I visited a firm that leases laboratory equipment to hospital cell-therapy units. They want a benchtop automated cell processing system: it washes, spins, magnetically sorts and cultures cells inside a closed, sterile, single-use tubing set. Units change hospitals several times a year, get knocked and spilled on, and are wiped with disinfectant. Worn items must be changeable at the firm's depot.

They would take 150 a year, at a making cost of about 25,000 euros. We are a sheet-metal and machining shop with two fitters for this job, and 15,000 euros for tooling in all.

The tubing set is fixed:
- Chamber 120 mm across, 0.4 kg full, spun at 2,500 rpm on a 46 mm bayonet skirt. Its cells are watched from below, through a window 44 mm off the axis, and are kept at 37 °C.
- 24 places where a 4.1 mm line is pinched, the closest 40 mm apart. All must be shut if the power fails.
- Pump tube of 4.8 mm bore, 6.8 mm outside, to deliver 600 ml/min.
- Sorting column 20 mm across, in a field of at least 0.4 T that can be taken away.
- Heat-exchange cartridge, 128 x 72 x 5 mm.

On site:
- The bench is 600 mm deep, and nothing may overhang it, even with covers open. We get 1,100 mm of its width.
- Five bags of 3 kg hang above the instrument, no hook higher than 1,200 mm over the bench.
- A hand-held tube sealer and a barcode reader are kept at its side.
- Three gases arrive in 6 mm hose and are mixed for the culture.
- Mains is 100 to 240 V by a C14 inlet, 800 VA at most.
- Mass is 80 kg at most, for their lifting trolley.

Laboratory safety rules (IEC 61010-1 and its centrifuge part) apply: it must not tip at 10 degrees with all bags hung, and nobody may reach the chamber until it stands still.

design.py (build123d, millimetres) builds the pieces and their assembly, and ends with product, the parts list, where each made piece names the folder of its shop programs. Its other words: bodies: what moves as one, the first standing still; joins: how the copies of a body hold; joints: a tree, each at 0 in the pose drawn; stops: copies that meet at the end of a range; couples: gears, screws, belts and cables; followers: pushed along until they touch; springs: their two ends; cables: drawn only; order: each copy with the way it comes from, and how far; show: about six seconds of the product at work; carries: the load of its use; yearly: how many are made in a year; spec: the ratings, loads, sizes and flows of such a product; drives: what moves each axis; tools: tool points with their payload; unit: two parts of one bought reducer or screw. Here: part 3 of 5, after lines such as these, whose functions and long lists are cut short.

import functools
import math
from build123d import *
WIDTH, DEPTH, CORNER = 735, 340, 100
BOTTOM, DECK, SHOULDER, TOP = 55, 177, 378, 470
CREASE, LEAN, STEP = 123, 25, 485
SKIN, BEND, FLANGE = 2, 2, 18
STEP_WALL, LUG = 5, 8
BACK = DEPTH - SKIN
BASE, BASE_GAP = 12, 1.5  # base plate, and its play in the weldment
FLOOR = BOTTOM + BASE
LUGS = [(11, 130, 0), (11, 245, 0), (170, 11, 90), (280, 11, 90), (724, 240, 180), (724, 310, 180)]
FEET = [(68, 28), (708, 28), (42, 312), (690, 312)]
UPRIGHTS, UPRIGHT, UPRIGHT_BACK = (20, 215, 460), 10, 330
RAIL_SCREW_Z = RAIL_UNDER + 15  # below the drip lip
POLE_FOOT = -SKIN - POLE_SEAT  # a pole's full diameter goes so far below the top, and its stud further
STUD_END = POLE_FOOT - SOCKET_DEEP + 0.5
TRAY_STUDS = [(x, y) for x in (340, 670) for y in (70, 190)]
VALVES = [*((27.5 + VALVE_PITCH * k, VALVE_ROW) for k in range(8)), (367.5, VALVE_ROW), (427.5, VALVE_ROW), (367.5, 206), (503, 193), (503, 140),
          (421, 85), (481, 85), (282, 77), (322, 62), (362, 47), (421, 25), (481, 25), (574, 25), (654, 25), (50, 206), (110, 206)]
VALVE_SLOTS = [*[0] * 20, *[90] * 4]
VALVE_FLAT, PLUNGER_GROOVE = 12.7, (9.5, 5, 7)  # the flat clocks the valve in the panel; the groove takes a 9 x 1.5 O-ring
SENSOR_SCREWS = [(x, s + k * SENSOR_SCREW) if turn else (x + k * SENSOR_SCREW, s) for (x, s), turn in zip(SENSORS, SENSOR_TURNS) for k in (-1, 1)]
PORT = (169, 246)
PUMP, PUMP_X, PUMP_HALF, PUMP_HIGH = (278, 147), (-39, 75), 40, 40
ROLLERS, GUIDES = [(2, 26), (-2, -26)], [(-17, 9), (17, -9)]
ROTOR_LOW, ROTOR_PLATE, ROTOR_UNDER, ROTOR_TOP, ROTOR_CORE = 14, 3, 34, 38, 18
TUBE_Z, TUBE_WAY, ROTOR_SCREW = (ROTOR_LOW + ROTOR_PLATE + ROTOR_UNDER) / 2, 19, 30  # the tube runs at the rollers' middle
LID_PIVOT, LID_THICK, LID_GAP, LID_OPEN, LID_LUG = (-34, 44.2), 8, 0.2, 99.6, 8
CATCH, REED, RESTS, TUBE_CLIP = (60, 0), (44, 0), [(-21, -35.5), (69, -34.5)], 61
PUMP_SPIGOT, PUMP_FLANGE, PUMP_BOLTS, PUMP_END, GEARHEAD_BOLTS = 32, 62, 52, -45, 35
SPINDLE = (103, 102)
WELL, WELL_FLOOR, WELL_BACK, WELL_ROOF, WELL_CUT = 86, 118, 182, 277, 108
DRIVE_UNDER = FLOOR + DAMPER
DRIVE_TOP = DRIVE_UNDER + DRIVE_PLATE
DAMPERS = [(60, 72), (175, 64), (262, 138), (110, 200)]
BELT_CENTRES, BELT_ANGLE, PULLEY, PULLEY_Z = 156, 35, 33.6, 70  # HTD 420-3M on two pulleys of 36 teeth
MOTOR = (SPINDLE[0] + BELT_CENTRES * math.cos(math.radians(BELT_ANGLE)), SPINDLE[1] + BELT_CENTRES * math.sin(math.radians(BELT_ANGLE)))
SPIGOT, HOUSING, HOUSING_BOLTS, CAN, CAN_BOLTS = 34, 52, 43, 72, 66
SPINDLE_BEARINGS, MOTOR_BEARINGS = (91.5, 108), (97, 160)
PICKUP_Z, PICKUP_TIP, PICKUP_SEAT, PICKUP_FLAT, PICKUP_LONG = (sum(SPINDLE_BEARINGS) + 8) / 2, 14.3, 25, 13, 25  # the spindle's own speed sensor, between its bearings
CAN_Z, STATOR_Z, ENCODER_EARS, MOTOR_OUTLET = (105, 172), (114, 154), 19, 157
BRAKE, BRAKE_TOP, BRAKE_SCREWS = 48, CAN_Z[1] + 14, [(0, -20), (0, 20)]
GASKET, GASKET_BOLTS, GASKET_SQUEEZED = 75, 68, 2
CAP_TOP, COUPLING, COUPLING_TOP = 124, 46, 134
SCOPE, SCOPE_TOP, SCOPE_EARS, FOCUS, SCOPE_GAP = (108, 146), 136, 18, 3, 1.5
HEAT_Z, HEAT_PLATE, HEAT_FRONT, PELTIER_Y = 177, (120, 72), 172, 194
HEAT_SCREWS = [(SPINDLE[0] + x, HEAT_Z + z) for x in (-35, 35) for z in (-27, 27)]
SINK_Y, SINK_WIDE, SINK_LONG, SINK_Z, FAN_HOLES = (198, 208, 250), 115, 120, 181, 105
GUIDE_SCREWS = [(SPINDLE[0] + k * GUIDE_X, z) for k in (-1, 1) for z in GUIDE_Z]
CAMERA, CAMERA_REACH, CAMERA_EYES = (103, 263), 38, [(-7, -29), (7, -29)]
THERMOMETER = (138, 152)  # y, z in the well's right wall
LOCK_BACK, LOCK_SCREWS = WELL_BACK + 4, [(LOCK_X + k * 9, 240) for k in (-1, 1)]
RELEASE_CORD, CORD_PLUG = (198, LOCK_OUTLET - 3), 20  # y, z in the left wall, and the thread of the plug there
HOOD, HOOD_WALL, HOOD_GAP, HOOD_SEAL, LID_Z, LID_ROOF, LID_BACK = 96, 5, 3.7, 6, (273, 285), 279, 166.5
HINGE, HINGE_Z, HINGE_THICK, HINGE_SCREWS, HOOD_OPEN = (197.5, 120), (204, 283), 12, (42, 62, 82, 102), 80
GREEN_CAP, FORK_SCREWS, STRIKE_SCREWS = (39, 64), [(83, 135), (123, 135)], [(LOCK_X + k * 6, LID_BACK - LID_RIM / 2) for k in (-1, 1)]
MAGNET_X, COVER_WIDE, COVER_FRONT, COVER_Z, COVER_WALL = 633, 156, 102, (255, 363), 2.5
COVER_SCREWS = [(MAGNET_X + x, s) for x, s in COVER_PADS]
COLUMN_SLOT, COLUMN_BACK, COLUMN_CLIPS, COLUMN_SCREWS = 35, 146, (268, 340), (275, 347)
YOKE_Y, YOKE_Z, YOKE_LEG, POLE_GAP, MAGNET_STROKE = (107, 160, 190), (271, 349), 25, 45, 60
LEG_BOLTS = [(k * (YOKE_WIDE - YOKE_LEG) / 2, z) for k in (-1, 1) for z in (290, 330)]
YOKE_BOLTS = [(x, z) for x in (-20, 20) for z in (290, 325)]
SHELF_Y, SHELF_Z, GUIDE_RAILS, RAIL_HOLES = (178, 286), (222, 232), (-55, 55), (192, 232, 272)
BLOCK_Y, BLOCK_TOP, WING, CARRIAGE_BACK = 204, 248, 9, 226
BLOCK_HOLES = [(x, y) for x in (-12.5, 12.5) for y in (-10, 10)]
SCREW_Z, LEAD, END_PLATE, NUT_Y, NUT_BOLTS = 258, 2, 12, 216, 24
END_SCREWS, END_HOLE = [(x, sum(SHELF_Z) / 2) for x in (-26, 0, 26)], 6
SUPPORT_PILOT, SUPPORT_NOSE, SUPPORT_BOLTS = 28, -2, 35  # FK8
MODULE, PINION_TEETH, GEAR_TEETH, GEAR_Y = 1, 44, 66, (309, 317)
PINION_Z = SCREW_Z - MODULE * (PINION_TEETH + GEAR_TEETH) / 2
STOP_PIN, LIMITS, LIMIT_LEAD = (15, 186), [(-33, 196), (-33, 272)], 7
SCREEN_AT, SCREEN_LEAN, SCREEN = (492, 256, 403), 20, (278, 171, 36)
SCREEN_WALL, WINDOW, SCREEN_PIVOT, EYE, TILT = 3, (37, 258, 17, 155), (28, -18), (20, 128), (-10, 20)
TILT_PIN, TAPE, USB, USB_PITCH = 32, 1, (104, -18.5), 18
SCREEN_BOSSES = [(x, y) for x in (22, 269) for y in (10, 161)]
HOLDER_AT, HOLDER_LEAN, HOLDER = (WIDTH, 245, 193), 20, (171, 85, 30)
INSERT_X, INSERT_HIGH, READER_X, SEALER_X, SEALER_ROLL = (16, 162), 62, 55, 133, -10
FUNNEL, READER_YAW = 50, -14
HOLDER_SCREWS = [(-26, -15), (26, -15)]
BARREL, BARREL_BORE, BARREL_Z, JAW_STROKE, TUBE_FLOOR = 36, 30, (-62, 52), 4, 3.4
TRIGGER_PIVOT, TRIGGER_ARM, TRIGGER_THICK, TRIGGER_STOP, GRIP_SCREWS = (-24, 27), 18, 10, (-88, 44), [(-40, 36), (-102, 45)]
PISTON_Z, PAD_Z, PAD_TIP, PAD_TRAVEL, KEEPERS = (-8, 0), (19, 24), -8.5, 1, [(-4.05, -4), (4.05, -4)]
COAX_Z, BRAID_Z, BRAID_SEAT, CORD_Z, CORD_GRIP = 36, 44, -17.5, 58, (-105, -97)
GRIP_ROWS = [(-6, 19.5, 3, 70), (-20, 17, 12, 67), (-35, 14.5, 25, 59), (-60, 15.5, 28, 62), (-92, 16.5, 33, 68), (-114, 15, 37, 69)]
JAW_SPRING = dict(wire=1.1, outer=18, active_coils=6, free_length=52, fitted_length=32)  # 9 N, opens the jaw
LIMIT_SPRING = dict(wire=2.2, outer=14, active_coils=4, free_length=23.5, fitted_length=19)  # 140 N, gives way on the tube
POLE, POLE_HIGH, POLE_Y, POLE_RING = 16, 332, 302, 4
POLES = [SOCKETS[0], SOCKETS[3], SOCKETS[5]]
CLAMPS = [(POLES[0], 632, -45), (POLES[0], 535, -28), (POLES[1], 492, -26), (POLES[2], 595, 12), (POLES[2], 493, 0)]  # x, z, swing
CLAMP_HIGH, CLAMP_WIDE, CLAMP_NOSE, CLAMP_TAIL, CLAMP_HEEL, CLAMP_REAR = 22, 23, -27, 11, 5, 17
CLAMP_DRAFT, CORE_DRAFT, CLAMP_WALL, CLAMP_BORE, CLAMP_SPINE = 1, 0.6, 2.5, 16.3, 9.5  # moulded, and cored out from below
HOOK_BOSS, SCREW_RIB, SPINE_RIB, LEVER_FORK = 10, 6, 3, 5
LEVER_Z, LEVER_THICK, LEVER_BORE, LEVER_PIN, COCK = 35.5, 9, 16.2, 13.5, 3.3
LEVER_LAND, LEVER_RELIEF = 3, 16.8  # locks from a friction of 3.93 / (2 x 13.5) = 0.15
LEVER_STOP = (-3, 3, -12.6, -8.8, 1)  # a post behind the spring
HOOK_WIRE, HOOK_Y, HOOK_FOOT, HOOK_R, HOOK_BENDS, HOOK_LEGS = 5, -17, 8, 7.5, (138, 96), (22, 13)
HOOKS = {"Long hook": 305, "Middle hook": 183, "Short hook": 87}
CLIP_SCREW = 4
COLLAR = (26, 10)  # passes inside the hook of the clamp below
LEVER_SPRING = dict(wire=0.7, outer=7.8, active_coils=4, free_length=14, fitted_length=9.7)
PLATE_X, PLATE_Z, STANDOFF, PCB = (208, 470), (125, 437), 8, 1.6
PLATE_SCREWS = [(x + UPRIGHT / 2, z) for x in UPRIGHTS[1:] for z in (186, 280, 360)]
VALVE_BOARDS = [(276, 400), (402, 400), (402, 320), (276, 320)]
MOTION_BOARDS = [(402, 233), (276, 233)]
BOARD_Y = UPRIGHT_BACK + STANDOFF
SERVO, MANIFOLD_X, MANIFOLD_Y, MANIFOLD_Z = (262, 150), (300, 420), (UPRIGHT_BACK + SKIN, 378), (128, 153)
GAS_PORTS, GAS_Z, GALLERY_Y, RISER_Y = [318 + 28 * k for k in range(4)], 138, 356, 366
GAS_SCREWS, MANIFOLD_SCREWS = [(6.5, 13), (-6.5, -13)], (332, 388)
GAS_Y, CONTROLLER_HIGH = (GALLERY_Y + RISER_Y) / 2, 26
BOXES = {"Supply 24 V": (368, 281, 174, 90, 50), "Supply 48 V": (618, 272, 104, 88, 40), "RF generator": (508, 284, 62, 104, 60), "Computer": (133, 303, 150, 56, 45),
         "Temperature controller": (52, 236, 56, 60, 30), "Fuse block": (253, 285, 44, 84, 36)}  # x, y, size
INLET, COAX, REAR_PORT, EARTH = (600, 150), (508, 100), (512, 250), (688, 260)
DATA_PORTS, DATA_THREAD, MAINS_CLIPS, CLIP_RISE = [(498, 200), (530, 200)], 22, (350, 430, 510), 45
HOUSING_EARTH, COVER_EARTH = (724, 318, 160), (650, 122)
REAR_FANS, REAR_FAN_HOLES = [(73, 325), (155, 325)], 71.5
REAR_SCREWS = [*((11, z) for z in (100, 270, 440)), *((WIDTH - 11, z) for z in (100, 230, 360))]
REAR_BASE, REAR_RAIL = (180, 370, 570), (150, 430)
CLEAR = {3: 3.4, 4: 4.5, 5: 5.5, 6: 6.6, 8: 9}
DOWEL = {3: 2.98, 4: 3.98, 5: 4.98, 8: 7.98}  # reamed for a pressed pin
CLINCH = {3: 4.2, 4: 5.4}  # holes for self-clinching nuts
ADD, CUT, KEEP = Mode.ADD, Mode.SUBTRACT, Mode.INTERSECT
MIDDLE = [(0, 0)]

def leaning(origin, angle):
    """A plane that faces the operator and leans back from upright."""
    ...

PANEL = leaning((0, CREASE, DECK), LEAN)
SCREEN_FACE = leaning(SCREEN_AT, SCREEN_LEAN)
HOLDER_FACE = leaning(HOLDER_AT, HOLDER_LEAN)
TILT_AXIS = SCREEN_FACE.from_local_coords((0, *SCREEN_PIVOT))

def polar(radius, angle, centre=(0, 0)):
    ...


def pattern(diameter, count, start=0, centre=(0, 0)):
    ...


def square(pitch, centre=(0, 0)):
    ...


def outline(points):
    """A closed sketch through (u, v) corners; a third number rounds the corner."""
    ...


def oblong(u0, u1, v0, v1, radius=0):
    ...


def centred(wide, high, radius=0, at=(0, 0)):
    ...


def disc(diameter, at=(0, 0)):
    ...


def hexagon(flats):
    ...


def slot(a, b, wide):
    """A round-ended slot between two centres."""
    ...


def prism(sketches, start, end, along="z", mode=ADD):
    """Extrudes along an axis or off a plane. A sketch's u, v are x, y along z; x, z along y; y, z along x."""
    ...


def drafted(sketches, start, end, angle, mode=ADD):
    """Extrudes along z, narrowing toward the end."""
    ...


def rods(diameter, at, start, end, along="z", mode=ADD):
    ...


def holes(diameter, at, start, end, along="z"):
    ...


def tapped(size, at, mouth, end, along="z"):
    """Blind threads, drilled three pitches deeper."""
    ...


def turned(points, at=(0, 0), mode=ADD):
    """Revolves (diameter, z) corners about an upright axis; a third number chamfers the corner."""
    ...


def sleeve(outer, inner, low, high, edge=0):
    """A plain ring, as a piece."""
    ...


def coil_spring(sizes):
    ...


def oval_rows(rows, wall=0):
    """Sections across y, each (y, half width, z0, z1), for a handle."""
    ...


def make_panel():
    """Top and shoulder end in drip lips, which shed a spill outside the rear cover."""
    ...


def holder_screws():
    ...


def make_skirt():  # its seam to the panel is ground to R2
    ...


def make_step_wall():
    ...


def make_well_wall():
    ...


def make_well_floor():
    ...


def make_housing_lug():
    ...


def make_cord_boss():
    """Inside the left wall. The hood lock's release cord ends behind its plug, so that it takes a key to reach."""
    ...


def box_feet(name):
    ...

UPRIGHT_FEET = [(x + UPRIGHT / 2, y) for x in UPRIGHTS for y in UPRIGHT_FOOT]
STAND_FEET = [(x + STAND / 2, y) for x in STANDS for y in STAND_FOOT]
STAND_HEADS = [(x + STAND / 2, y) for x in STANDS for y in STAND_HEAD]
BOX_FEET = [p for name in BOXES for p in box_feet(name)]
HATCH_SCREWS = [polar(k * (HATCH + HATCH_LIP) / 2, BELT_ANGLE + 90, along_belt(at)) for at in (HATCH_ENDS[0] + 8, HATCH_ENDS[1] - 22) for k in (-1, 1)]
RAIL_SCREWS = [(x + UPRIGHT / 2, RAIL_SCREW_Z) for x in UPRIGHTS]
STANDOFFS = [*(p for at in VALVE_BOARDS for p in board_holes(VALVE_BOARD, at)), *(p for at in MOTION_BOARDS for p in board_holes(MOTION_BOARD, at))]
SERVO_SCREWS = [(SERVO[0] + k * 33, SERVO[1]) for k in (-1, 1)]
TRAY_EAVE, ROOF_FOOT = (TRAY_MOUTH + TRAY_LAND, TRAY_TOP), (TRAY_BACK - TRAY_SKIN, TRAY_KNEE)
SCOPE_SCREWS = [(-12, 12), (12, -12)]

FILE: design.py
def make_limit_switch():
    with BuildPart() as part:
        prism(centred(10, 22, 1), 0, 8)
        prism(centred(10, 7, 1, (0, 7.5)), 8, BLOCK_TOP - SHELF_Z[1] - 1)  # senses the carriage's wing across 1 mm
        holes(CLEAR[3], MIDDLE, 0, 8)
    return part.part


# ================================================================ screen: x along it, y up its face, z toward the operator
PORT_STRIP = (44, 164, -26, -11)


def make_screen_housing():
    (wide, high, deep), wall = SCREEN, SCREEN_WALL
    with BuildPart() as part:
        prism(oblong(0, wide, 0, high, 4), -deep, 0)
        fillet(part.edges().group_by(Axis.Z)[0], 3)
        prism(oblong(2 * wall, wide - wall, wall, high - wall, 6.5), wall - deep, 0, mode=CUT)  # twice the wall at the hinge
        prism(oblong(1.5, wide - 1.5, 1.5, high - 1.5, 2.5), -wall, 0, mode=CUT)
        holes(12.4, [SCREEN_PIVOT], 0, 2 * wall, "x")
        holes(8.1, [(SCREEN_PIVOT[0] + TILT_PIN, SCREEN_PIVOT[1])], 0, 2 * wall, "x")
        holes(CLEAR[3], SCREEN_BOSSES, -deep, wall - deep)
        prism(oblong(*PORT_STRIP, 3), wide - 1.5, wide, "x", CUT)
        prism(centred(38, 9, 2.6, USB), wide - wall, wide, "x", CUT)
    return part.part


def make_screen_bezel():
    (wide, high, deep), wall = SCREEN, SCREEN_WALL
    with BuildPart() as part:
        prism(oblong(1.9, wide - 1.9, 1.9, high - 1.9, 2.1), -wall, 0)
        prism([oblong(*WINDOW, 1), disc(4.2, EYE)], -wall, 0, mode=CUT)
        rods(8, SCREEN_BOSSES, wall - deep, -wall)
        holes(2.3, SCREEN_BOSSES, wall - deep, wall - deep + 11)
    return part.part


def make_display():
    x0, x1, y0, y1 = WINDOW
    with BuildPart() as part:
        prism(oblong(x0 - 5, x1 + 5, y0 - 7, y1 + 7, 2), -11, -SCREEN_WALL - TAPE)
        prism(oblong(x0 + 0.3, x1 - 0.3, y0 + 0.3, y1 - 0.3, 1), -SCREEN_WALL - TAPE, -1)
        prism(oblong(70, 190, 15, 85, 2), -24, -11)  # its controller
    return part.part


def make_display_tape():
    x0, x1, y0, y1 = WINDOW
    with BuildPart() as part:
        prism(oblong(x0 - 5, x1 + 5, y0 - 7, y1 + 7, 2), 0, TAPE)
        prism(oblong(*WINDOW, 1), 0, TAPE, mode=CUT)
    return part.part


def make_light_sensor():
    with BuildPart() as part:
        turned([(0, -7), (9, -7), (9, -SCREEN_WALL), (4, -SCREEN_WALL), (4, -0.3), (0, -0.3)])
    return part.part


def make_port_cover():
    with BuildPart() as part:
        y0, y1, z0, z1 = PORT_STRIP
        prism(oblong(y0 + 0.3, y1 - 0.3, z0 + 0.3, z1 - 0.3, 2.8), 0, 2, "x")
        prism([centred(14, 7, 0.5, (USB[0] + k * USB_PITCH / 2, USB[1])) for k in (-1, 1)], 0, 2, "x", CUT)
    return part.part


def make_usb_sockets():  # two of type A, for programs and batch records; x from the inside of the wall
    with BuildPart() as part:
        prism(centred(37.6, 8.6, 2.5), -14, SCREEN_WALL - 1.5, "x")
        prism(centred(46, 13, 2), -1.5, 0, "x")
        for k in (-1, 1):
            at = (k * USB_PITCH / 2, 0)
            prism(centred(12.5, 5.1, at=at) - centred(11.1, 1.8, at=(at[0], 1)), -7.5, SCREEN_WALL, "x", CUT)
    return part.part


def make_tilt_hinge():
    """The fixed half of the hollow torque hinge; z runs right from the step wall."""
    with BuildPart() as part:
        turned([(7, -11), (12, -11), (12, 0), (24, 0), (24, 4), (14.05, 4), (14.05, 2.5), (18.1, 2.5), (18.1, 1), (7, 1)])
    return part.part


def make_tilt_shaft():
    gap = SCREEN_AT[0] - STEP
    with BuildPart() as part:
        turned([(7, 1), (18, 1), (18, 2.5), (14, 2.5), (14, 4), (24, 4), (24, gap), (12, gap), (12, gap + 14), (7, gap + 14)])
    return part.part


# ================================================================ side holder, sealer and reader: x out from the wall, z toward the operator
def insert_outline(gap=0):
    radius = INSERT_HIGH / 2
    return slot((INSERT_X[0] + radius, 0), (INSERT_X[1] - radius, 0), INSERT_HIGH + 2 * gap)


def make_holder_frame():
    long, high, deep = HOLDER
    with BuildPart() as part:
        prism(outline([(0, -high / 2), (long, -high / 2, high / 2), (long, high / 2, high / 2), (0, high / 2)]), -deep, 0)
        fillet(part.edges().filter_by(lambda e: e.center().X > 1).filter_by(Axis.Z, reverse=True), 5)
        prism(insert_outline(0.15), -deep, 0, mode=CUT)
        holes(3.3, HOLDER_SCREWS, 0, 15, "x")
    return part.part


def make_holder_insert():
    deep, half, floor = HOLDER[2], READER_BAND[0], READER_HANDLE[0][0]
    left, right = READER_X - half - 3, READER_X + half + 3
    with BuildPart() as part:
        prism(insert_outline(), -deep, 0)
        fillet(part.edges().group_by(Axis.Z)[-1], 1.5)
        turned([(0, -deep), (BARREL + 0.6, -deep), (BARREL + 0.6, (BARREL + 0.6 - FUNNEL) / 2 / math.tan(math.radians(30))), (FUNNEL, 0), (0, 0)], (SEALER_X, 0), CUT)
        for top, corner, end in READER_POCKET:  # the lower roof at the back bears flat on the reader's crown
            prism(outline([(left, floor, 4.5), (right, floor, 4.5), (right, top, corner), (left, top, corner)]), end, 0, mode=CUT)
    return part.part


def make_sealer_barrel():
    nose, rear = BARREL_Z
    with BuildPart() as part:
        turned([(0, nose), (BARREL, nose, 3), (BARREL, rear), (BARREL_BORE, rear, 0.4), (BARREL_BORE, nose + 22), (12, nose + 22), (12, nose + 7), (0, nose + 7)])
        prism(oblong(-TUBE_FLOOR, 20, nose + 7, nose + 12), -20, 20, "x", CUT)  # the tube lies here, against the earthed nose
        prism([oblong(-7.5, 7.5, 16, TRIGGER_PIVOT[1] + 3, 2.2), disc(7, (0, COAX_Z))], -20, -10, "y", CUT)
        prism(oblong(-6, 6, BRAID_Z - 4, rear + 1), -20, BRAID_SEAT, "y", CUT)  # bare seat for the braid's tag
        holes(3, [(0, BRAID_Z)], BRAID_SEAT, -10, "y")
    return part.part


def make_electrode_carriage():
    nose, (low, high) = BARREL_Z[0], PISTON_Z
    floor, shoulder = PAD_TIP - PAD_TRAVEL, nose + 22 + JAW_STROKE
    with BuildPart() as part:
        turned([(8, nose + 17), (11.85, nose + 17, 0.4), (11.85, shoulder), (15, shoulder), (15, low), (29.8, low, 0.5), (29.8, high, 0.5),
                (9.1, high), (9.1, floor), (3, floor), (3, nose + 29), (8, nose + 29)])
        holes(DOWEL[3], KEEPERS, -20, 20, "x")
    return part.part


def make_pressure_pad():
    """The trigger pushes it; the keeper pins in its groove hold the limit spring wound up."""
    (low, high), pin = PAD_Z, KEEPERS[0][1]
    with BuildPart() as part:
        turned([(3, PAD_TIP), (9, PAD_TIP, 0.4), (9, pin - 1.5), (5, pin - 1.5), (5, pin + 3), (9, pin + 3), (9, low), (29.8, low, 0.5), (29.8, high, 0.5),
                (8.1, high), (8.1, high - 2), (3, high - 2)])
    return part.part


def make_electrode():
    tip, root = BARREL_Z[0] + 7.5 + JAW_STROKE, BARREL_Z[0] + 29
    with BuildPart() as part:
        turned([(0, tip), (8.08, tip, 0.4), (8.08, root - 6), (7, root - 6), (7, root - 4), (8.08, root - 4), (8.08, root, 0.8), (0, root)])  # the acetal creeps into the groove
    return part.part


def make_jaw_spring():
    return coil_spring(JAW_SPRING)


def make_limit_spring():
    return coil_spring(LIMIT_SPRING)


def make_sealer_cap():
    rear = BARREL_Z[1]
    with BuildPart() as part:
        rods(BARREL, MIDDLE, rear, rear + 18)
        prism(outline([(19, rear + 4), (19, rear + 22), (-19, rear + 22), (-19, rear + 17.5)]), -20, 20, "x", CUT)
        fillet(part.faces().sort_by(Axis.Z)[-1].edges(), 2)
        rods(BARREL_BORE - 0.2, MIDDLE, rear - 5, rear)
    return part.part


def sealer_grip(side):
    heel, way = GRIP_ROWS[-1], TRIGGER_THICK / 2 + 0.3
    with BuildPart() as form:
        loft(oval_rows(GRIP_ROWS))
        fillet(form.faces().sort_by(Axis.Y)[0].edges(), 3)
    with BuildPart() as part:
        add(form.part)
        loft(oval_rows([(GRIP_ROWS[0][0] + 1, *GRIP_ROWS[0][1:]), *GRIP_ROWS[1:-1], (heel[0] + 3, *heel[1:])], 2.5), mode=CUT)
        for x0, x1 in ((-14.6, -way), (way, 14.6)):
            rods(8, [TRIGGER_PIVOT], x0, x1, "x")
        rods(8.5, GRIP_SCREWS, -12.5, 12.5, "x")
        holes(BARREL + 0.2, MIDDLE, -5, 80)
        prism(oblong(-way, way, -99, -10), 0, 32.5, mode=CUT)
        prism(oblong(-way, way, -97, -44), 0, 42, mode=CUT)
        rods(9, [TRIGGER_STOP], -14.8, 14.8, "x")  # takes a hard squeeze, 0.5 past the jaw's stroke
        holes(9, [(0, CORD_Z)], heel[0] - 1, heel[0] + 5, "y")
        prism(centred(29, 10, 2, (0, CORD_Z - 2)), *CORD_GRIP, "y")  # the halves squeeze the 4 mm cord here
        holes(3.6, [(0, CORD_Z)], *CORD_GRIP, "y")
        add(form.part, mode=KEEP)
        holes(3.1, [TRIGGER_PIVOT], -10.3, 10.3, "x")
        holes(2.3, GRIP_SCREWS, -10, 0, "x")
        holes(3.2, GRIP_SCREWS, 0, 20, "x")
        holes(5.8, GRIP_SCREWS, 4, 20, "x")
        split(bisect_by=Plane.YZ, keep=Keep.TOP if side > 0 else Keep.BOTTOM)
    return part.part


def make_left_grip():
    return sealer_grip(-1)


def make_right_grip():
    return sealer_grip(1)


def make_trigger():
    (y, z), half = TRIGGER_PIVOT, TRIGGER_THICK / 2
    with BuildPart() as part:
        prism(slot((y, z), (y + TRIGGER_ARM, z), 6), -half, half, "x")
        rods(10, [TRIGGER_PIVOT], -half, half, "x")
        prism(outline([(y, z + 3), (y, z - 4.5), (-48, 14, 12), (-96, 13, 4), (-96, 23, 2), (-48, 24, 12)]), -half, half, "x")
        holes(3.2, [TRIGGER_PIVOT], -half, half, "x")
    return part.part


def make_braid_tag():
    with BuildPart() as part:
        prism([disc(6), oblong(0, 6, -1.5, 1.5)], 0, 0.5)
        holes(3.2, MIDDLE, 0, 0.5)
    return part.part


def make_cable_boot():
    with BuildPart() as part:
        turned([(4.2, -26), (6, -26), (11, 0), (9, 0), (9, 3), (11, 3), (11, 5), (4.2, 5)])
    return part.part


READER_HEAD = [(-4, 30.5, -25.5, 91), (4, 29.5, -25, 88), (10, 26, -24, 80), (13, 18, -23, 70)]
READER_HANDLE = [(-14, 28, 8, 90), (-22, 21, 32, 90), (-34, 17, 46, 92), (-68, 16, 57, 100), (-102, 16.5, 67, 110)]
READER_BAND = (31, -26, 92)
READER_POCKET = [(18, 14, -6), (13.2, 8, READER_BAND[1])]  # roof, corner, depth


def make_reader_head():
    crown = READER_HEAD[-1][0]
    with BuildPart() as part:
        loft(oval_rows(READER_HEAD))
        prism(slot((0, 28), (0, 52), 22), crown - 1, crown, "y", CUT)
    return part.part


def make_reader_window():
    crown = READER_HEAD[-1][0]
    with BuildPart() as part:
        prism(slot((0, 28), (0, 52), 22), crown - 1, crown, "y")
    return part.part


def make_reader_bumper():
    half, nose, heel = READER_BAND
    with BuildPart() as part:
        prism(oblong(-half, half, nose, heel, 0.9 * half), READER_HANDLE[0][0], READER_HEAD[0][0], "y")
        fillet(part.edges().group_by(Axis.Y)[0], 2)
    return part.part


def make_reader_handle():
    with BuildPart() as part:
        loft(oval_rows(READER_HANDLE))
    return part.part


def make_reader_foot():
    y, half, z0, z1 = READER_HANDLE[-1]
    with BuildPart() as part:
        loft(oval_rows([(y, half + 0.5, z0 - 1, z1 + 1), (y - 7, half + 1, z0 - 2, z1 + 2), (y - 24, half - 5, z0 - 8, z0 + 18)]))
    return part.part


# ================================================================ bag poles
def make_pole():
    ring = POLE_HIGH - POLE_RING
    with BuildPart() as part:
        turned([(0, STUD_END), (8, STUD_END, 0.8), (8, POLE_FOOT - 1.5), (6.4, POLE_FOOT - 1.5), (6.4, POLE_FOOT), (POLE, POLE_FOOT, 0.5), (POLE, ring - 1.1), (13, ring - 1.1), (13, ring + 1.1), (POLE, ring + 1.1), (POLE, POLE_HIGH, 1), (0, POLE_HIGH)])
    return part.part


def clamp_plan(inset=0, front=None):
    """With a front, only what lies behind it."""
    half, rear = CLAMP_WIDE / 2 - inset, CLAMP_REAR - inset
    front, nose = (CLAMP_NOSE + inset, 7.5 - inset) if front is None else (front, 1)
    return outline([(-half, front, nose), (half, front, nose), (half, rear, 4 - inset), (-half, rear, 4 - inset)])


def clamp_pockets(y0, y1, rib):
    """The room beside a rib, between the outer wall, the bore's wall and the hook's boss."""
    room = (clamp_plan(CLAMP_WALL) & oblong(-20, 20, y0, y1)) - disc(CLAMP_BORE + 2 * CLAMP_WALL) - disc(HOOK_BOSS, (0, HOOK_Y)) - centred(rib, 80)
    return [Face(face.outer_wire().offset_2d(-1).offset_2d(1)) for face in room.faces()]


CLAMP_FACE = leaning((0, CLAMP_NOSE, 0), CLAMP_DRAFT)
LEVER_PIVOT = (LEVER_PIN * math.cos(math.radians(COCK)), LEVER_Z - LEVER_PIN * math.sin(math.radians(COCK)))


def clamp_moulding():
    """The pressed lever comes down on the post when it is level, where its bore is free of the pole."""
    level = LEVER_PIVOT[1] - LEVER_THICK / 2
    with BuildPart() as part:
        drafted(clamp_plan(), 0, CLAMP_HIGH, CLAMP_DRAFT)
        fillet(part.edges().group_by(Axis.Z)[-1], 1.5)
        drafted(clamp_plan(front=CLAMP_HEEL), 0, -CLAMP_TAIL, CLAMP_DRAFT)
        drafted(clamp_plan(front=CLAMP_SPINE), 0, level - 0.8, CLAMP_DRAFT)  # spine
        drafted(oblong(-LEVER_FORK / 2 - 0.25, LEVER_FORK / 2 + 0.25, CLAMP_SPINE, CLAMP_REAR, 1.5), 0, LEVER_Z + 3.5, CLAMP_DRAFT)  # lug
        drafted(oblong(*LEVER_STOP), CLAMP_HIGH, level, CLAMP_DRAFT)
        drafted(disc(CLAMP_BORE), CLAMP_HIGH, -CLAMP_TAIL, -CORE_DRAFT, CUT)
        drafted(clamp_pockets(CLAMP_NOSE, 0, SCREW_RIB), 0, CLAMP_HIGH - CLAMP_WALL, CORE_DRAFT, CUT)
        drafted(clamp_pockets(CLAMP_HEEL + CLAMP_WALL, CLAMP_REAR, SPINE_RIB), -CLAMP_TAIL, CLAMP_HIGH - CLAMP_WALL, CORE_DRAFT, CUT)
        drafted([centred(6.6, 2, 0.6, (k * 5.2, 13.1)) for k in (-1, 1)], CLAMP_HIGH - CLAMP_WALL, level - 0.8 - CLAMP_WALL, CORE_DRAFT, CUT)
        drafted(disc(HOOK_WIRE + 0.1, (0, HOOK_Y)), HOOK_FOOT, CLAMP_HIGH, -CORE_DRAFT, CUT)
        drafted(disc(HOOK_WIRE, (0, HOOK_Y)), 0, HOOK_FOOT - CLAMP_WALL, CORE_DRAFT, CUT)
    return part.part


def make_pole_clamp():
    with BuildPart() as part:
        add(clamp_moulding())
        holes(3.1, [LEVER_PIVOT], -5, 5, "x")
        prism(disc(2.5, (0, CLIP_SCREW)), 0, -9, CLAMP_FACE, CUT)
    return part.part


def make_clamp_lever():
    """Its spring cocks it on the pole; the bag's weight hangs on its heel and cocks it harder. Only the short land in its bore bites."""
    half = LEVER_THICK / 2
    with BuildPart() as part:
        prism(clamp_plan(), -half, half)
        fillet(part.edges().group_by(Axis.Z)[-1], 1.5)
        prism([disc(LEVER_BORE), disc(6.2, (0, HOOK_Y)), oblong(-LEVER_FORK / 2, LEVER_FORK / 2, CLAMP_SPINE, 25, 1.6)], -half, half, mode=CUT)
        for k in (-1, 1):
            holes(LEVER_RELIEF, MIDDLE, k * LEVER_LAND / 2, k * half)
        holes(3.2, [(LEVER_PIN, 0)], -20, 20, "x")
    return part.part


def make_lever_spring():
    return coil_spring(LEVER_SPRING)


def hook_stem(height):
    return height - HOOK_FOOT - HOOK_R - HOOK_WIRE / 2


def hook(height):
    with BuildPart() as part:
        with BuildLine(Plane.YZ):
            line = Line((0, 0), (0, hook_stem(height)))
            heading, at = 90, (0, hook_stem(height))
            for turn, leg in zip((HOOK_BENDS[0], -HOOK_BENDS[1]), HOOK_LEGS):
                side = math.copysign(90, turn)
                centre = polar(HOOK_R, heading + side, at)
                end = polar(HOOK_R, heading - side + turn, centre)
                ThreePointArc(at, polar(HOOK_R, heading - side + turn / 2, centre), end)
                heading += turn
                at = polar(leg, heading, end)
                Line(end, at)
        with BuildSketch():
            Circle(HOOK_WIRE / 2)
        sweep()
    return part.part


def make_long_hook():
    return hook(HOOKS["Long hook"])


def make_middle_hook():
    return hook(HOOKS["Middle hook"])


def make_short_hook():
    return hook(HOOKS["Short hook"])


def make_pole_collar():
    """A clamp stands on it, so that a wet pole can't let its bag down."""
    outside, high = COLLAR
    with BuildPart() as part:
        turned([(POLE + 0.04, 0), (outside, 0, 0.5), (outside, high, 0.5), (POLE + 0.04, high)])
        holes(5, [(0, high / 2)], 0, 20, "y")
    return part.part


def make_chamber_clip():
    with BuildPart() as part:
        prism([disc(36, (0, -18.5))], -8, 14)
        prism(oblong(-5, 5, -4, 0), -8, 14)
        prism(disc(30, (0, -18.5)), -8, 14, mode=CUT)
        prism(outline([(0, -16), (-20, -44), (20, -44)]), -8, 14, mode=CUT)
        holes(3.2, [(0, CLIP_SCREW)], -6, 0, "y")
        holes(6, [(0, CLIP_SCREW)], -6, -3, "y")
    return part.part


def make_twin_clip():
    """Two open rings, each for a filter or a drip chamber."""
    seats = [(k * 20.5, -13) for k in (-1, 1)]
    with BuildPart() as part:
        prism([oblong(seats[0][0], seats[1][0], -3, 0, 1), *(disc(25, at) for at in seats)], -2, 14)
        holes(20, seats, -2, 14)
        prism([outline([at, polar(30, -140, at), polar(30, -40, at)]) for at in seats], -2, 14, mode=CUT)
        holes(3.2, [(0, CLIP_SCREW)], -6, 0, "y")
    return part.part


def make_tube_guide():
    with BuildPart() as part:
        prism(outline([(-14, -12, 11), (36, -8, 7), (36, 8, 7), (-14, 12, 11)]), 0, 6)
        fillet(part.edges().group_by(Axis.Z)[-1], 1.5)
        rods(6, [(28, 0)], 6, 14)
        holes(POLE + 0.2, MIDDLE, 0, 6)
    return part.part


# ================================================================ gas mixer and bought electrics
def make_gas_manifold():
    (x0, x1), (near, far), (low, high) = MANIFOLD_X, MANIFOLD_Y, MANIFOLD_Z
    ports = [(x, GAS_Z) for x in GAS_PORTS]
    with BuildPart() as part:
        prism(oblong(x0, x1, near, far), low, high)
        holes(5, ports, far - 6, far, "y")
        holes(4.2, ports, RISER_Y - 2, far - 6, "y")
        holes(5, [(GALLERY_Y, GAS_Z)], x0, x1, "x")
        for end, inward in ((x0, 8), (x1, -8)):
            holes(6, [(GALLERY_Y, GAS_Z)], end, end + inward, "x")
        holes(2, [(x, y) for x in GAS_PORTS for y in (GALLERY_Y, RISER_Y)], GAS_Z, high)
        tapped(3, [(x + u, GAS_Y + v) for x in GAS_PORTS for u, v in GAS_SCREWS], high, high - 7)
        tapped(4, [(x, GAS_Z) for x in MANIFOLD_SCREWS], near, near + 8, "y")
    return part.part


def gas_block(high):
    """A flow controller or the flow sensor, on two face ports."""
    with BuildPart() as part:
        prism(centred(20, 34, 2), 0, 6)
        prism(centred(20, 18, 2), 6, high)
        holes(CLEAR[3], GAS_SCREWS, 0, 6)
        holes(2, [(0, -5), (0, 5)], 0, 4)
        prism(centred(3, 14), 3, 5, mode=CUT)
    return part.part


def make_push_in_fitting():  # for 6 mm tube
    with BuildPart() as part:
        turned([(2.5, -4), (5, -4), (5, 0), (11, 0), (11, 18), (8, 18), (8, 20), (11, 20), (11, 22), (6, 22), (6, 6), (2.5, 6)])
    return part.part

def make_relief_valve():
    with BuildPart() as part:
        turned([(3.5, -6), (6, -6), (6, 0), (13, 0), (13, 24, 1), (0, 24), (0, 4), (3.5, 4)])
        prism(hexagon(14) - disc(8), 0, 5)
    return part.part


def data_socket(mouth):
    with BuildPart() as part:
        turned([(0, -30), (19, -30), (19, -12), (DATA_THREAD, -12), (DATA_THREAD, 0), (26, 0), (26, 2, 0.5), (0, 2)])
        prism(centred(*mouth), -10, 2, mode=CUT)
    return part.part


def make_socket_nut():
    with BuildPart() as part:
        prism(hexagon(25) - disc(DATA_THREAD), 0, 4)
    return part.part


def make_mains_clip():
    with BuildPart() as part:
        prism(centred(19, 19, 2), 0, 2)
        prism(oblong(-6.5, 6.5, 2, 8.5) - oblong(-5, 5, 3, 7), -3, 3, "x")
    return part.part


def boxed(name):
    x, y, wide, deep, high = BOXES[name]
    with BuildPart() as part:
        prism(centred(wide, deep, 2), 0, high)
        holes(4, [(u - x, v - y) for u, v in box_feet(name)], 0, 7)
        if name == "RF generator":
            rods(12, [(0, COAX[1] - FLOOR)], deep / 2, deep / 2 + 18, "y")
        else:
            prism(oblong(-wide / 2, 12 - wide / 2, -deep / 2, deep / 2), high - 14, high, mode=CUT)  # terminal step
    return part.part


def make_servo_drive():
    with BuildPart() as part:
        prism(centred(74, 44, 2), 0, 3)
        prism(centred(56, 44, 2), 3, 24)
        holes(CLEAR[3], [(x - SERVO[0], 0) for x, _ in SERVO_SCREWS], 0, 3)
    return part.part


def make_mains_inlet():  # IEC 60320 C14
    with BuildPart() as part:
        prism(centred(78, 34, 4), 0, 3)
        prism(centred(55, 28, 2), -46, 0)
        prism(outline([(-25, -8), (-1, -8), (-1, 3), (-6, 8), (-20, 8), (-25, 3)]), -14, 3, mode=CUT)
        prism([centred(2, 4, at=p) for p in ((-20, -2), (-6, -2), (-13, 2))], -14, -2)
        prism(centred(12, 20, 1, (18, 0)), 3, 6)
        holes(CLEAR[3], [(-34, 0), (34, 0)], 0, 3)
    return part.part


def make_earth_lug():
    with BuildPart() as part:
        prism([disc(10), oblong(-2, 2, 0, 9)], 0, 0.8)
        rods(4.4, [(0, 2.2)], 7, 15, "y")
        holes(5.3, MIDDLE, 0, 0.8)
    return part.part


def make_foot_pad():
    with BuildPart() as part:
        turned([(0, 0), (35, 0), (35, 4), (24, 17), (12, 17), (12, 8), (0, 8)])
    return part.part


def make_foot_stud():
    with BuildPart() as part:
        turned([(0, 8), (12, 8), (12, 19), (10, 19), (10, FLOOR - 1, 1), (0, FLOOR - 1)])
    return part.part


# ================================================================ standard parts
@functools.cache
def standard(name):
    kind, size = name.split()
    d, long = ([float(v) for v in size.lstrip("M").split("x")] + [0])[:2]
    with BuildPart() as part:
        if kind == "ISO4762":
            head = {3: 5.5, 4: 7, 5: 8.5, 6: 10, 8: 13}[d]
            turned([(0, -long), (d, -long), (d, 0), (head, 0), (head, d, d / 10), (0, d)])
            prism(hexagon(0.8 * d), 0.45 * d, d, mode=CUT)
        elif kind == "ISO7380":
            turned([(0, -long), (d, -long), (d, 0), (1.9 * d, 0), (1.9 * d, 0.08 * d), (1.6 * d, 0.3 * d), (0.8 * d, 0.55 * d), (0, 0.55 * d)])
            prism(hexagon(0.62 * d), 0.2 * d, d, mode=CUT)
        elif kind == "ISO10642":
            turned([(0, -long), (d, -long), (d, -0.62 * d), (2.24 * d, 0), (0, 0)])
            prism(hexagon(0.62 * d), -0.44 * d, 0, mode=CUT)
        elif kind == "TAPPING":
            turned([(0, -long), (0.2 * d, -long), (d, 0.8 * d - long), (d, 0), (1.9 * d, 0), (1.9 * d, 0.48 * d), (1.25 * d, 0.83 * d), (0, 0.83 * d)])
        elif kind == "ISO4026":
            turned([(0, -long), (d, -long, 0.45), (d, 0), (0, 0)])
            prism(hexagon(d / 2), -0.45 * d, 0, mode=CUT)
        elif kind in ("ISO4032", "ISO4035"):
            prism(hexagon({4: 7, 5: 8, 6: 10, 8: 13, 10: 16, 12: 18}[d]), 0, {4: 3.2, 5: 4.7}[d] if kind == "ISO4032" else d / 2)
            holes(d, MIDDLE, 0, d)
        elif kind == "ISO7089":
            bore, outside, thick = {3: (3.2, 7, 0.5), 4: (4.3, 9, 0.8), 5: (5.3, 10, 1)}[d]
            prism(disc(outside) - disc(bore), 0, thick)
        elif kind == "CLINCH":
            body, high = {3: (6.3, 1.5), 4: (7.9, 2)}[d]
            turned([(d, -0.9), (CLINCH[d], -0.9), (CLINCH[d], 0), (body, 0), (body, high), (d, high)])
        elif kind == "ISO2338":
            turned([(0, 0), (d, 0, d / 10), (d, long, d / 10), (0, long)])
        elif kind in ("STUD", "MAGNET"):
            rods(d, MIDDLE, 0, long)
        elif kind == "INSERT":
            turned([(d, 0), (d + 1, 0), (d + 1, -long), (d, -long)])
        elif kind == "STANDOFF":
            turned([(d, 0), (4.2, 0), (4.2, long), (d, long)])
        elif kind == "ORING":
            Torus((d + long) / 2, long / 2)
    return part.part


BEARINGS = {"6000": (10, 15.1, 26), "6001": (12, 17.1, 28)}


def inner_ring(size):
    bore, race, _ = BEARINGS[size]
    return sleeve(race, bore, 0, 8)


def outer_ring(size):
    _, race, outside = BEARINGS[size]
    return sleeve(outside, race + 0.5, 0, 8, 0.3)


# ================================================================ places
X, Y, Z = Vector(1, 0, 0), Vector(0, 1, 0), Vector(0, 0, 1)
OUT = PANEL.z_dir


def facing(way, *points, frame=Location()):
    """Places whose z points that way."""
    return [frame * Plane(p, X if abs(way.X) < 0.9 else Y, way).location for p in points]


def level(at, z):
    return [(u, v, z) for u, v in at]


def upright(at, y, x=0):
    return [(x + u, y, v) for u, v in at]


def spot(place, *point):
    return list((place * Pos(*point)).position)


def way(place, *direction):
    return list((place * Pos(*direction)).position - place.position)


ON_PANEL, ON_SCREEN, ON_HOLDER = PANEL.location, SCREEN_FACE.location, HOLDER_FACE.location
AT_VALVES = [ON_PANEL * Pos(*at) * Rot(Z=turn) for at, turn in zip(VALVES, VALVE_SLOTS)]
AT_PUMP, AT_SPINDLE, AT_MOTOR, AT_SCOPE, AT_MAGNET = ON_PANEL * Pos(*PUMP), Pos(*SPINDLE), Pos(*MOTOR), Pos(*SCOPE), Pos(MAGNET_X, 0)
AT_SEALER, AT_READER = ON_HOLDER * Pos(SEALER_X, 0) * Rot(Z=SEALER_ROLL), ON_HOLDER * Pos(READER_X, 0, 1) * Rot(Y=READER_YAW)
AT_CLAMPS = [Pos(x, POLE_Y, z) * Rot(Z=swing) for x, z, swing in CLAMPS]
AT_COLLARS = [Pos(x, POLE_Y, z - CLAMP_TAIL - COLLAR[1]) for x, z, _ in CLAMPS]
AT_CLIPS = [at * Pos(0, CLAMP_NOSE) * Rot(X=-CLAMP_DRAFT) for at in (AT_CLAMPS[1], AT_CLAMPS[4])]
AT_PORTS = [ON_PANEL * Pos(*PORT), *facing(Y, (REAR_PORT[0], DEPTH, REAR_PORT[1]))]
AT_PULLEYS = [Pos(*at, PULLEY_Z) for at in (SPINDLE, MOTOR)]
AT_PICKUP = facing(-Y, (0, -PICKUP_TIP, PICKUP_Z), frame=AT_SPINDLE)[0]
AT_LEAD, AT_GEARMOTOR = facing(Y, (MAGNET_X, SHELF_Y[1], SCREW_Z), (MAGNET_X, SHELF_Y[1], PINION_Z))
AT_GEAR, AT_PINION = facing(Y, (MAGNET_X, GEAR_Y[0], SCREW_Z))[0], facing(-Y, (MAGNET_X, GEAR_Y[1], PINION_Z))[0]
AT_TILT = facing(X, (STEP, TILT_AXIS.Y, TILT_AXIS.Z))[0]
AT_HOSE_CLAMP = Pos(172, 4, 26) * Rot(60, -25, 0)
AT_VALVE_BOARDS, AT_MOTION_BOARDS = ([place * Rot(Z=180) for place in facing(Y, *upright(boards, BOARD_Y))] for boards in (VALVE_BOARDS, MOTION_BOARDS))
AT_GAS = [Pos(x, GAS_Y, MANIFOLD_Z[1]) for x in GAS_PORTS]
HOOK_KINDS = ["Middle hook-1", "Short hook-1", "Long hook-1", "Middle hook-2", "Short hook-2"]
AT_EARTHS = [Pos(*EARTH, FLOOR), Pos(*HOUSING_EARTH) * Pos(0, 0, LUG) * Rot(Z=90), facing(-Y, *upright([COVER_EARTH], BACK))[0]]  # base, housing, rear cover
AT_ROTOR, AT_BRAID = AT_PUMP * Rot(Z=ROTOR_SCREW), facing(-Y, (0, BRAID_SEAT, BRAID_Z), frame=AT_SEALER)[0]
AT_THERMOMETER, AT_DATA = facing(-X, (SPINDLE[0] + WELL, *THERMOMETER))[0], facing(Y, *upright(DATA_PORTS, DEPTH))
TRAY_SLOPE = (Vector(0, *ROOF_FOOT) - Vector(0, *TRAY_EAVE)).normalized()
AT_MAINS_CLIPS = facing(X.cross(TRAY_SLOPE), *(Vector(x, *ROOF_FOOT) - TRAY_SLOPE * CLIP_RISE for x in MAINS_CLIPS))
FAN_SCREWS = [p for at in REAR_FANS for p in square(REAR_FAN_HOLES, at)]
AT_HOOKS = [place * Pos(0, HOOK_Y, HOOK_FOOT) for place in AT_CLAMPS]

# Each fastening: its standard, and the places of its copies, with z the way it comes from.
# Thread lock goes on all set screws but the collars', the tilt and fan nuts, and every screw and nut of the pump, the centrifuge drive and the magnet unit.
# The valve nuts, and the screws and the thermometer in the well, are set with a thread sealant that also locks.
FASTENINGS = {
    "Housing screw": ("ISO10642 M5x20", facing(-Z, *level([lug[:2] for lug in LUGS], BOTTOM))),
    "Upright screw": ("ISO10642 M5x20", facing(-Z, *level(UPRIGHT_FEET, BOTTOM))),
    "Rail washer": ("ISO7089 M5", facing(Y, *upright(RAIL_SCREWS, UPRIGHT_BACK))),
    "Rail screw": ("ISO4762 M5x30", facing(Y, *upright(RAIL_SCREWS, UPRIGHT_BACK + 1))),
    "Supply screw": ("ISO10642 M4x16", facing(-Z, *level(BOX_FEET, BOTTOM))),
    "Earth screw": ("ISO7380 M5x8", [at * Pos(0, 0, 1.6) for at in AT_EARTHS[:2]]),
    "Earth stud": ("STUD M5x12", [AT_EARTHS[2] * Pos(0, 0, -SKIN)]),
    "Earth nut": ("ISO4032 M5", [AT_EARTHS[2] * Pos(0, 0, 1.6)]),
    "Hatch screw": ("ISO7380 M4x8", facing(-Z, *level(HATCH_SCREWS, BOTTOM - SKIN))),
    "Cover nut": ("CLINCH M4", facing(-Y, *upright(REAR_SCREWS, BACK - SKIN))),
    "Foot nut": ("ISO4035 M10", facing(-Z, *level(FEET, BOTTOM))),
    "Tray washer": ("ISO7089 M4", facing(-Z, *level(TRAY_STUDS, BOTTOM))),
    "Tray nut": ("ISO4032 M4", facing(-Z, *level(TRAY_STUDS, BOTTOM - 0.8))),
    "Cover screw": ("ISO7380 M4x8", facing(Y, *upright([*REAR_SCREWS, *((x, BOTTOM + BASE / 2) for x in REAR_BASE), *((x, RAIL_SCREW_Z) for x in REAR_RAIL)], DEPTH))),
    "Fan screw": ("ISO4762 M4x35", facing(Y, *upright(FAN_SCREWS, DEPTH))),
    "Fan nut": ("ISO4032 M4", facing(-Y, *upright(FAN_SCREWS, BACK - 25))),
    "Inlet nut": ("CLINCH M3", facing(-Y, *((INLET[0] + k * 34, BACK, INLET[1]) for k in (-1, 1)))),
    "Inlet screw": ("ISO7380 M3x8", facing(Y, *((INLET[0] + k * 34, DEPTH + 3, INLET[1]) for k in (-1, 1)))),
    "Plate screw": ("ISO7380 M4x8", facing(Y, *upright(PLATE_SCREWS, UPRIGHT_BACK + SKIN))),
    "Standoff": ("STANDOFF M3x8", facing(Y, *upright(STANDOFFS, UPRIGHT_BACK))),
    "Board screw": ("ISO7380 M3x6", facing(Y, *upright(STANDOFFS, BOARD_Y + PCB))),
    "Servo nut": ("CLINCH M3", facing(-Y, *upright(SERVO_SCREWS, UPRIGHT_BACK))),
    "Servo screw": ("ISO7380 M3x8", facing(Y, *upright(SERVO_SCREWS, UPRIGHT_BACK + SKIN + 3))),
    "Manifold screw": ("ISO7380 M4x8", facing(-Y, *((x, UPRIGHT_BACK, GAS_Z) for x in MANIFOLD_SCREWS))),
    "Gallery plug": ("ISO4026 M6x6", facing(-X, (MANIFOLD_X[0], GALLERY_Y, GAS_Z))),  # with thread sealant
    "Gas block screw": ("ISO4762 M3x12", [p for at in AT_GAS for p in facing(Z, *level(GAS_SCREWS, 6), frame=at)]),
    "Valve pin": ("ISO2338 3x16", [facing(X, (-8, 0, -4), frame=at)[0] for at in AT_VALVES]),
    "Plunger seal": ("ORING 9x1.5", [at * Pos(0, 0, sum(PLUNGER_GROOVE[1:]) / 2) for at in AT_VALVES]),
    "Sensor screw": ("ISO7380 M3x6", facing(-Z, *level(SENSOR_SCREWS, -SKIN), frame=ON_PANEL)),
    "Pump screw": ("ISO4762 M4x55", facing(-Z, *level(pattern(PUMP_BOLTS, 4, 45), PUMP_END - 4), frame=AT_PUMP)),
    "Gearhead screw": ("ISO10642 M3x10", facing(Z, *level(pattern(GEARHEAD_BOLTS, 4), PUMP_END), frame=AT_PUMP)),
    "Roller pin": ("ISO2338 4x24", facing(Z, *level(ROLLERS + GUIDES, ROTOR_LOW), frame=AT_PUMP)),
    "Rotor set screw": ("ISO4026 M4x5", facing(X, (9.2, 0, 24), frame=AT_ROTOR)),
    "Cover pin": ("ISO2338 3x16", [facing(Y * k, (LID_PIVOT[0], k * (PUMP_HALF - 16), LID_PIVOT[1]), frame=AT_PUMP)[0] for k in (-1, 1)]),
    "Rest pin": ("ISO2338 5x8", facing(Z, *level(RESTS, PUMP_HIGH + LID_GAP - 8), frame=AT_PUMP)),
    "Catch magnet": ("MAGNET 20x3", facing(-Z, (*CATCH, PUMP_HIGH + LID_GAP + 3), frame=AT_PUMP)),  # also works the cover's switch
    "Damper screw": ("ISO4762 M6x16", facing(Z, *level(DAMPERS, DRIVE_TOP))),
    "Spindle housing screw": ("ISO10642 M3x16", facing(-Z, *level(pattern(HOUSING_BOLTS, 3, 0, SPINDLE), DRIVE_UNDER))),
    "Seal cap screw": ("ISO10642 M3x12", facing(Z, *level(pattern(HOUSING_BOLTS, 3, 60, SPINDLE), CAP_TOP))),
    "Spindle nut": ("ISO4035 M12x1", facing(-Z, (*SPINDLE, SPINDLE_BEARINGS[0]))),
    "Spindle sensor nut": ("ISO4035 M6", [AT_PICKUP * Pos(0, 0, PICKUP_SEAT - PICKUP_TIP)]),
    "Coupling screw, thread lock": ("ISO10642 M4x12", facing(Z, (*SPINDLE, COUPLING_TOP))),
    "Motor washer": ("ISO7089 M3", facing(-Z, *level(pattern(CAN_BOLTS, 3, 0, MOTOR), DRIVE_UNDER))),
    "Motor screw": ("ISO4762 M3x25", facing(-Z, *level(pattern(CAN_BOLTS, 3, 0, MOTOR), DRIVE_UNDER - 0.5))),
    "Brake screw": ("ISO4762 M3x20", facing(Z, *level(BRAKE_SCREWS, BRAKE_TOP), frame=AT_MOTOR)),
    "Encoder screw": ("ISO7380 M3x6", facing(Z, *((k * ENCODER_EARS, 0, BRAKE_TOP + 2) for k in (-1, 1)), frame=AT_MOTOR)),
    "Pulley set screw": ("ISO4026 M4x10", [facing(-Y, (0, -14.2, 7.5), frame=at)[0] for at in AT_PULLEYS]),
    "Microscope screw": ("ISO10642 M3x12", facing(-Z, *level(SCOPE_SCREWS, DRIVE_UNDER), frame=AT_SCOPE)),
    "Microscope cap nut": ("CLINCH M3", facing(-Z, *((k * SCOPE_EARS, 0, WELL_FLOOR - SKIN) for k in (-1, 1)), frame=AT_SCOPE)),
    "Microscope cap screw": ("ISO7380 M3x6", facing(Z, *((k * SCOPE_EARS, 0, WELL_FLOOR + 2.5) for k in (-1, 1)), frame=AT_SCOPE)),  # with thread sealant
    "Gasket nut": ("CLINCH M3", facing(-Z, *level(pattern(GASKET_BOLTS, 4, 45), WELL_FLOOR - SKIN), frame=AT_SPINDLE)),
    "Gasket screw": ("ISO7380 M3x8", facing(Z, *level(pattern(GASKET_BOLTS, 4, 45), WELL_FLOOR + GASKET_SQUEEZED + SKIN), frame=AT_SPINDLE)),
    "Thermometer nut": ("ISO4035 M12x1", facing(-Z, (0, 0, -SKIN), frame=AT_THERMOMETER)),
    "Heat plate screw": ("ISO10642 M4x35", facing(-Y, *upright(HEAT_SCREWS, HEAT_FRONT))),
    "Sink fan screw": ("ISO4762 M4x35", facing(Y, *upright(square(FAN_HOLES, (SPINDLE[0], SINK_Z)), SINK_Y[2] + 25))),
    "Guide screw": ("TAPPING 2.9x9.5", facing(Y, *upright(GUIDE_SCREWS, WELL_BACK + SKIN))),
    "Camera screw": ("ISO7380 M3x6", facing(Y, *((CAMERA[0] + k * 12, WELL_BACK + SKIN, CAMERA[1]) for k in (-1, 1)))),
    "Lock screw": ("ISO7380 M4x8", facing(Y, *upright(LOCK_SCREWS, WELL_BACK + SKIN))),
    "Hinge insert": ("INSERT M4x8", facing(-Z, *((HINGE[0], s, 0) for s in HINGE_SCREWS), frame=ON_PANEL)),
    "Hinge screw": ("ISO7380 M4x10", facing(-Z, *((HINGE[0], s, -SKIN) for s in HINGE_SCREWS), frame=ON_PANEL)),
    "Fork insert": ("INSERT M3x4", facing(Z, *level(FORK_SCREWS, LID_ROOF))),
    "Fork screw": ("ISO7380 M3x8", facing(Z, *level(FORK_SCREWS, LID_Z[1] - 2))),
    "Strike screw": ("ISO7380 M3x12", facing(Z, *level(STRIKE_SCREWS, LID_Z[1] - 3))),
    "Magnet cover screw": ("TAPPING 2.9x9.5", facing(-Z, *level(COVER_SCREWS, -SKIN), frame=ON_PANEL)),
    "Column screw": ("TAPPING 2.9x9.5", facing(Y, *((MAGNET_X, COLUMN_BACK + COVER_WALL, z) for z in COLUMN_SCREWS))),
    "Leg bolt": ("ISO4762 M8x45", facing(Y, *upright(LEG_BOLTS, YOKE_Y[2], MAGNET_X))),
    "Yoke bolt": ("ISO4762 M6x50", facing(Y, *upright(YOKE_BOLTS, CARRIAGE_BACK, MAGNET_X))),
    "Block screw": ("ISO4762 M3x12", facing(Z, *((MAGNET_X + r + x, BLOCK_Y + y, BLOCK_TOP + WING) for r in GUIDE_RAILS for x, y in BLOCK_HOLES))),
    "Lead nut screw": ("ISO4762 M3x10", facing(Y, *upright(pattern(NUT_BOLTS, 4, 45, (0, SCREW_Z)), NUT_Y + 4, MAGNET_X))),
    "Guide rail screw": ("ISO4762 M3x12", facing(Z, *((MAGNET_X + x, y, SHELF_Z[1] + 5.5) for x in GUIDE_RAILS for y in RAIL_HOLES))),
    "Limit screw": ("ISO4762 M3x16", facing(Z, *level(LIMITS, SHELF_Z[1] + 8), frame=AT_MAGNET)),
    "Stop pin": ("ISO2338 8x24", facing(Z, (*STOP_PIN, SHELF_Z[0]), frame=AT_MAGNET)),
    "Shelf screw": ("ISO10642 M5x20", facing(Z, *level(STAND_HEADS, SHELF_Z[1]))),
    "Stand screw": ("ISO10642 M5x20", facing(-Z, *level(STAND_FEET, BOTTOM))),
    "End plate washer": ("ISO7089 M5", facing(Y, *upright(END_SCREWS, SHELF_Y[1] + END_PLATE, MAGNET_X))),
    "End plate screw": ("ISO4762 M5x25", facing(Y, *upright(END_SCREWS, SHELF_Y[1] + END_PLATE + 1, MAGNET_X))),
    "Support screw": ("ISO4762 M3x12", facing(Z, *level(pattern(SUPPORT_BOLTS, 4, 45), END_PLATE + 5), frame=AT_LEAD)),
    "Magnet motor screw": ("ISO10642 M3x16", facing(Z, *level(pattern(26, 4, 45), END_PLATE), frame=AT_GEARMOTOR)),
    "Gear set screw": ("ISO4026 M4x6", [facing(X, (x, 0, 13), frame=at)[0] for at, x in ((AT_GEAR, 9.5), (AT_PINION, 8.5))]),
    "Tilt nut": ("ISO4035 M12x1", [*facing(-Z, (0, 0, -STEP_WALL), frame=AT_TILT), *facing(X, (2 * SCREEN_WALL, *SCREEN_PIVOT), frame=ON_SCREEN)]),
    "Tilt pin": ("ISO2338 8x18", facing(X, (2 * SCREEN_WALL - 18, SCREEN_PIVOT[0] + TILT_PIN, SCREEN_PIVOT[1]), frame=ON_SCREEN)),
    "Screen screw": ("TAPPING 2.9x13", facing(-Z, *level(SCREEN_BOSSES, -SCREEN[2]), frame=ON_SCREEN)),
    "Holder screw": ("TAPPING 4.2x16", facing(-X, *((WIDTH - SKIN, *p) for p in holder_screws()))),
    "Grip screw": ("TAPPING 2.9x13", facing(X, *((4, *p) for p in GRIP_SCREWS), frame=AT_SEALER)),
    "Braid screw": ("ISO7380 M3x4", [AT_BRAID * Pos(0, 0, 0.5)]),
    "Trigger pin": ("ISO2338 3x20", facing(X, (-10, *TRIGGER_PIVOT), frame=AT_SEALER)),
    "Keeper pin": ("ISO2338 3x26", facing(X, *((-13, *p) for p in KEEPERS), frame=AT_SEALER)),
    "Lever pin": ("ISO2338 3x22", [facing(X, (-11, *LEVER_PIVOT), frame=at)[0] for at in AT_CLAMPS]),
    "Collar screw": ("ISO4026 M5x5", [facing(Y, (0, COLLAR[0] / 2, COLLAR[1] / 2), frame=at)[0] for at in AT_COLLARS]),
    "Clip screw": ("TAPPING 2.9x9.5", [facing(-Y, (0, -3, CLIP_SCREW), frame=at)[0] for at in AT_CLIPS]),
    "Pole ring": ("ORING 13x2.2", facing(Z, *((x, POLE_Y, TOP + POLE_HIGH - POLE_RING) for x in POLES))),
}


def placed(piece, places):
    return [place * piece for place in places]


def fitted(name):
    kind, places = FASTENINGS[name]
    return placed(standard(kind), places)


def each(places, *shift):
    return [place * Pos(*shift) for place in places]


if __name__ == "__main__":
    assembly = Compound(children=[
        Location() * make_panel(),  # Panel-1
        Location() * make_skirt(),  # Skirt-1
        Location() * make_step_wall(),  # Step wall-1
        Location() * make_well_wall(),  # Well wall-1
        Location() * make_well_floor(),  # Well floor-1
        *placed(make_housing_lug(), [Pos(x, y, FLOOR) * Rot(Z=turn) for x, y, turn in LUGS] + [Pos(*HOUSING_EARTH) * Rot(Z=180)]),  # Housing lug
        facing(X, (SKIN, *RELEASE_CORD))[0] * make_cord_boss(),  # Cord boss-1
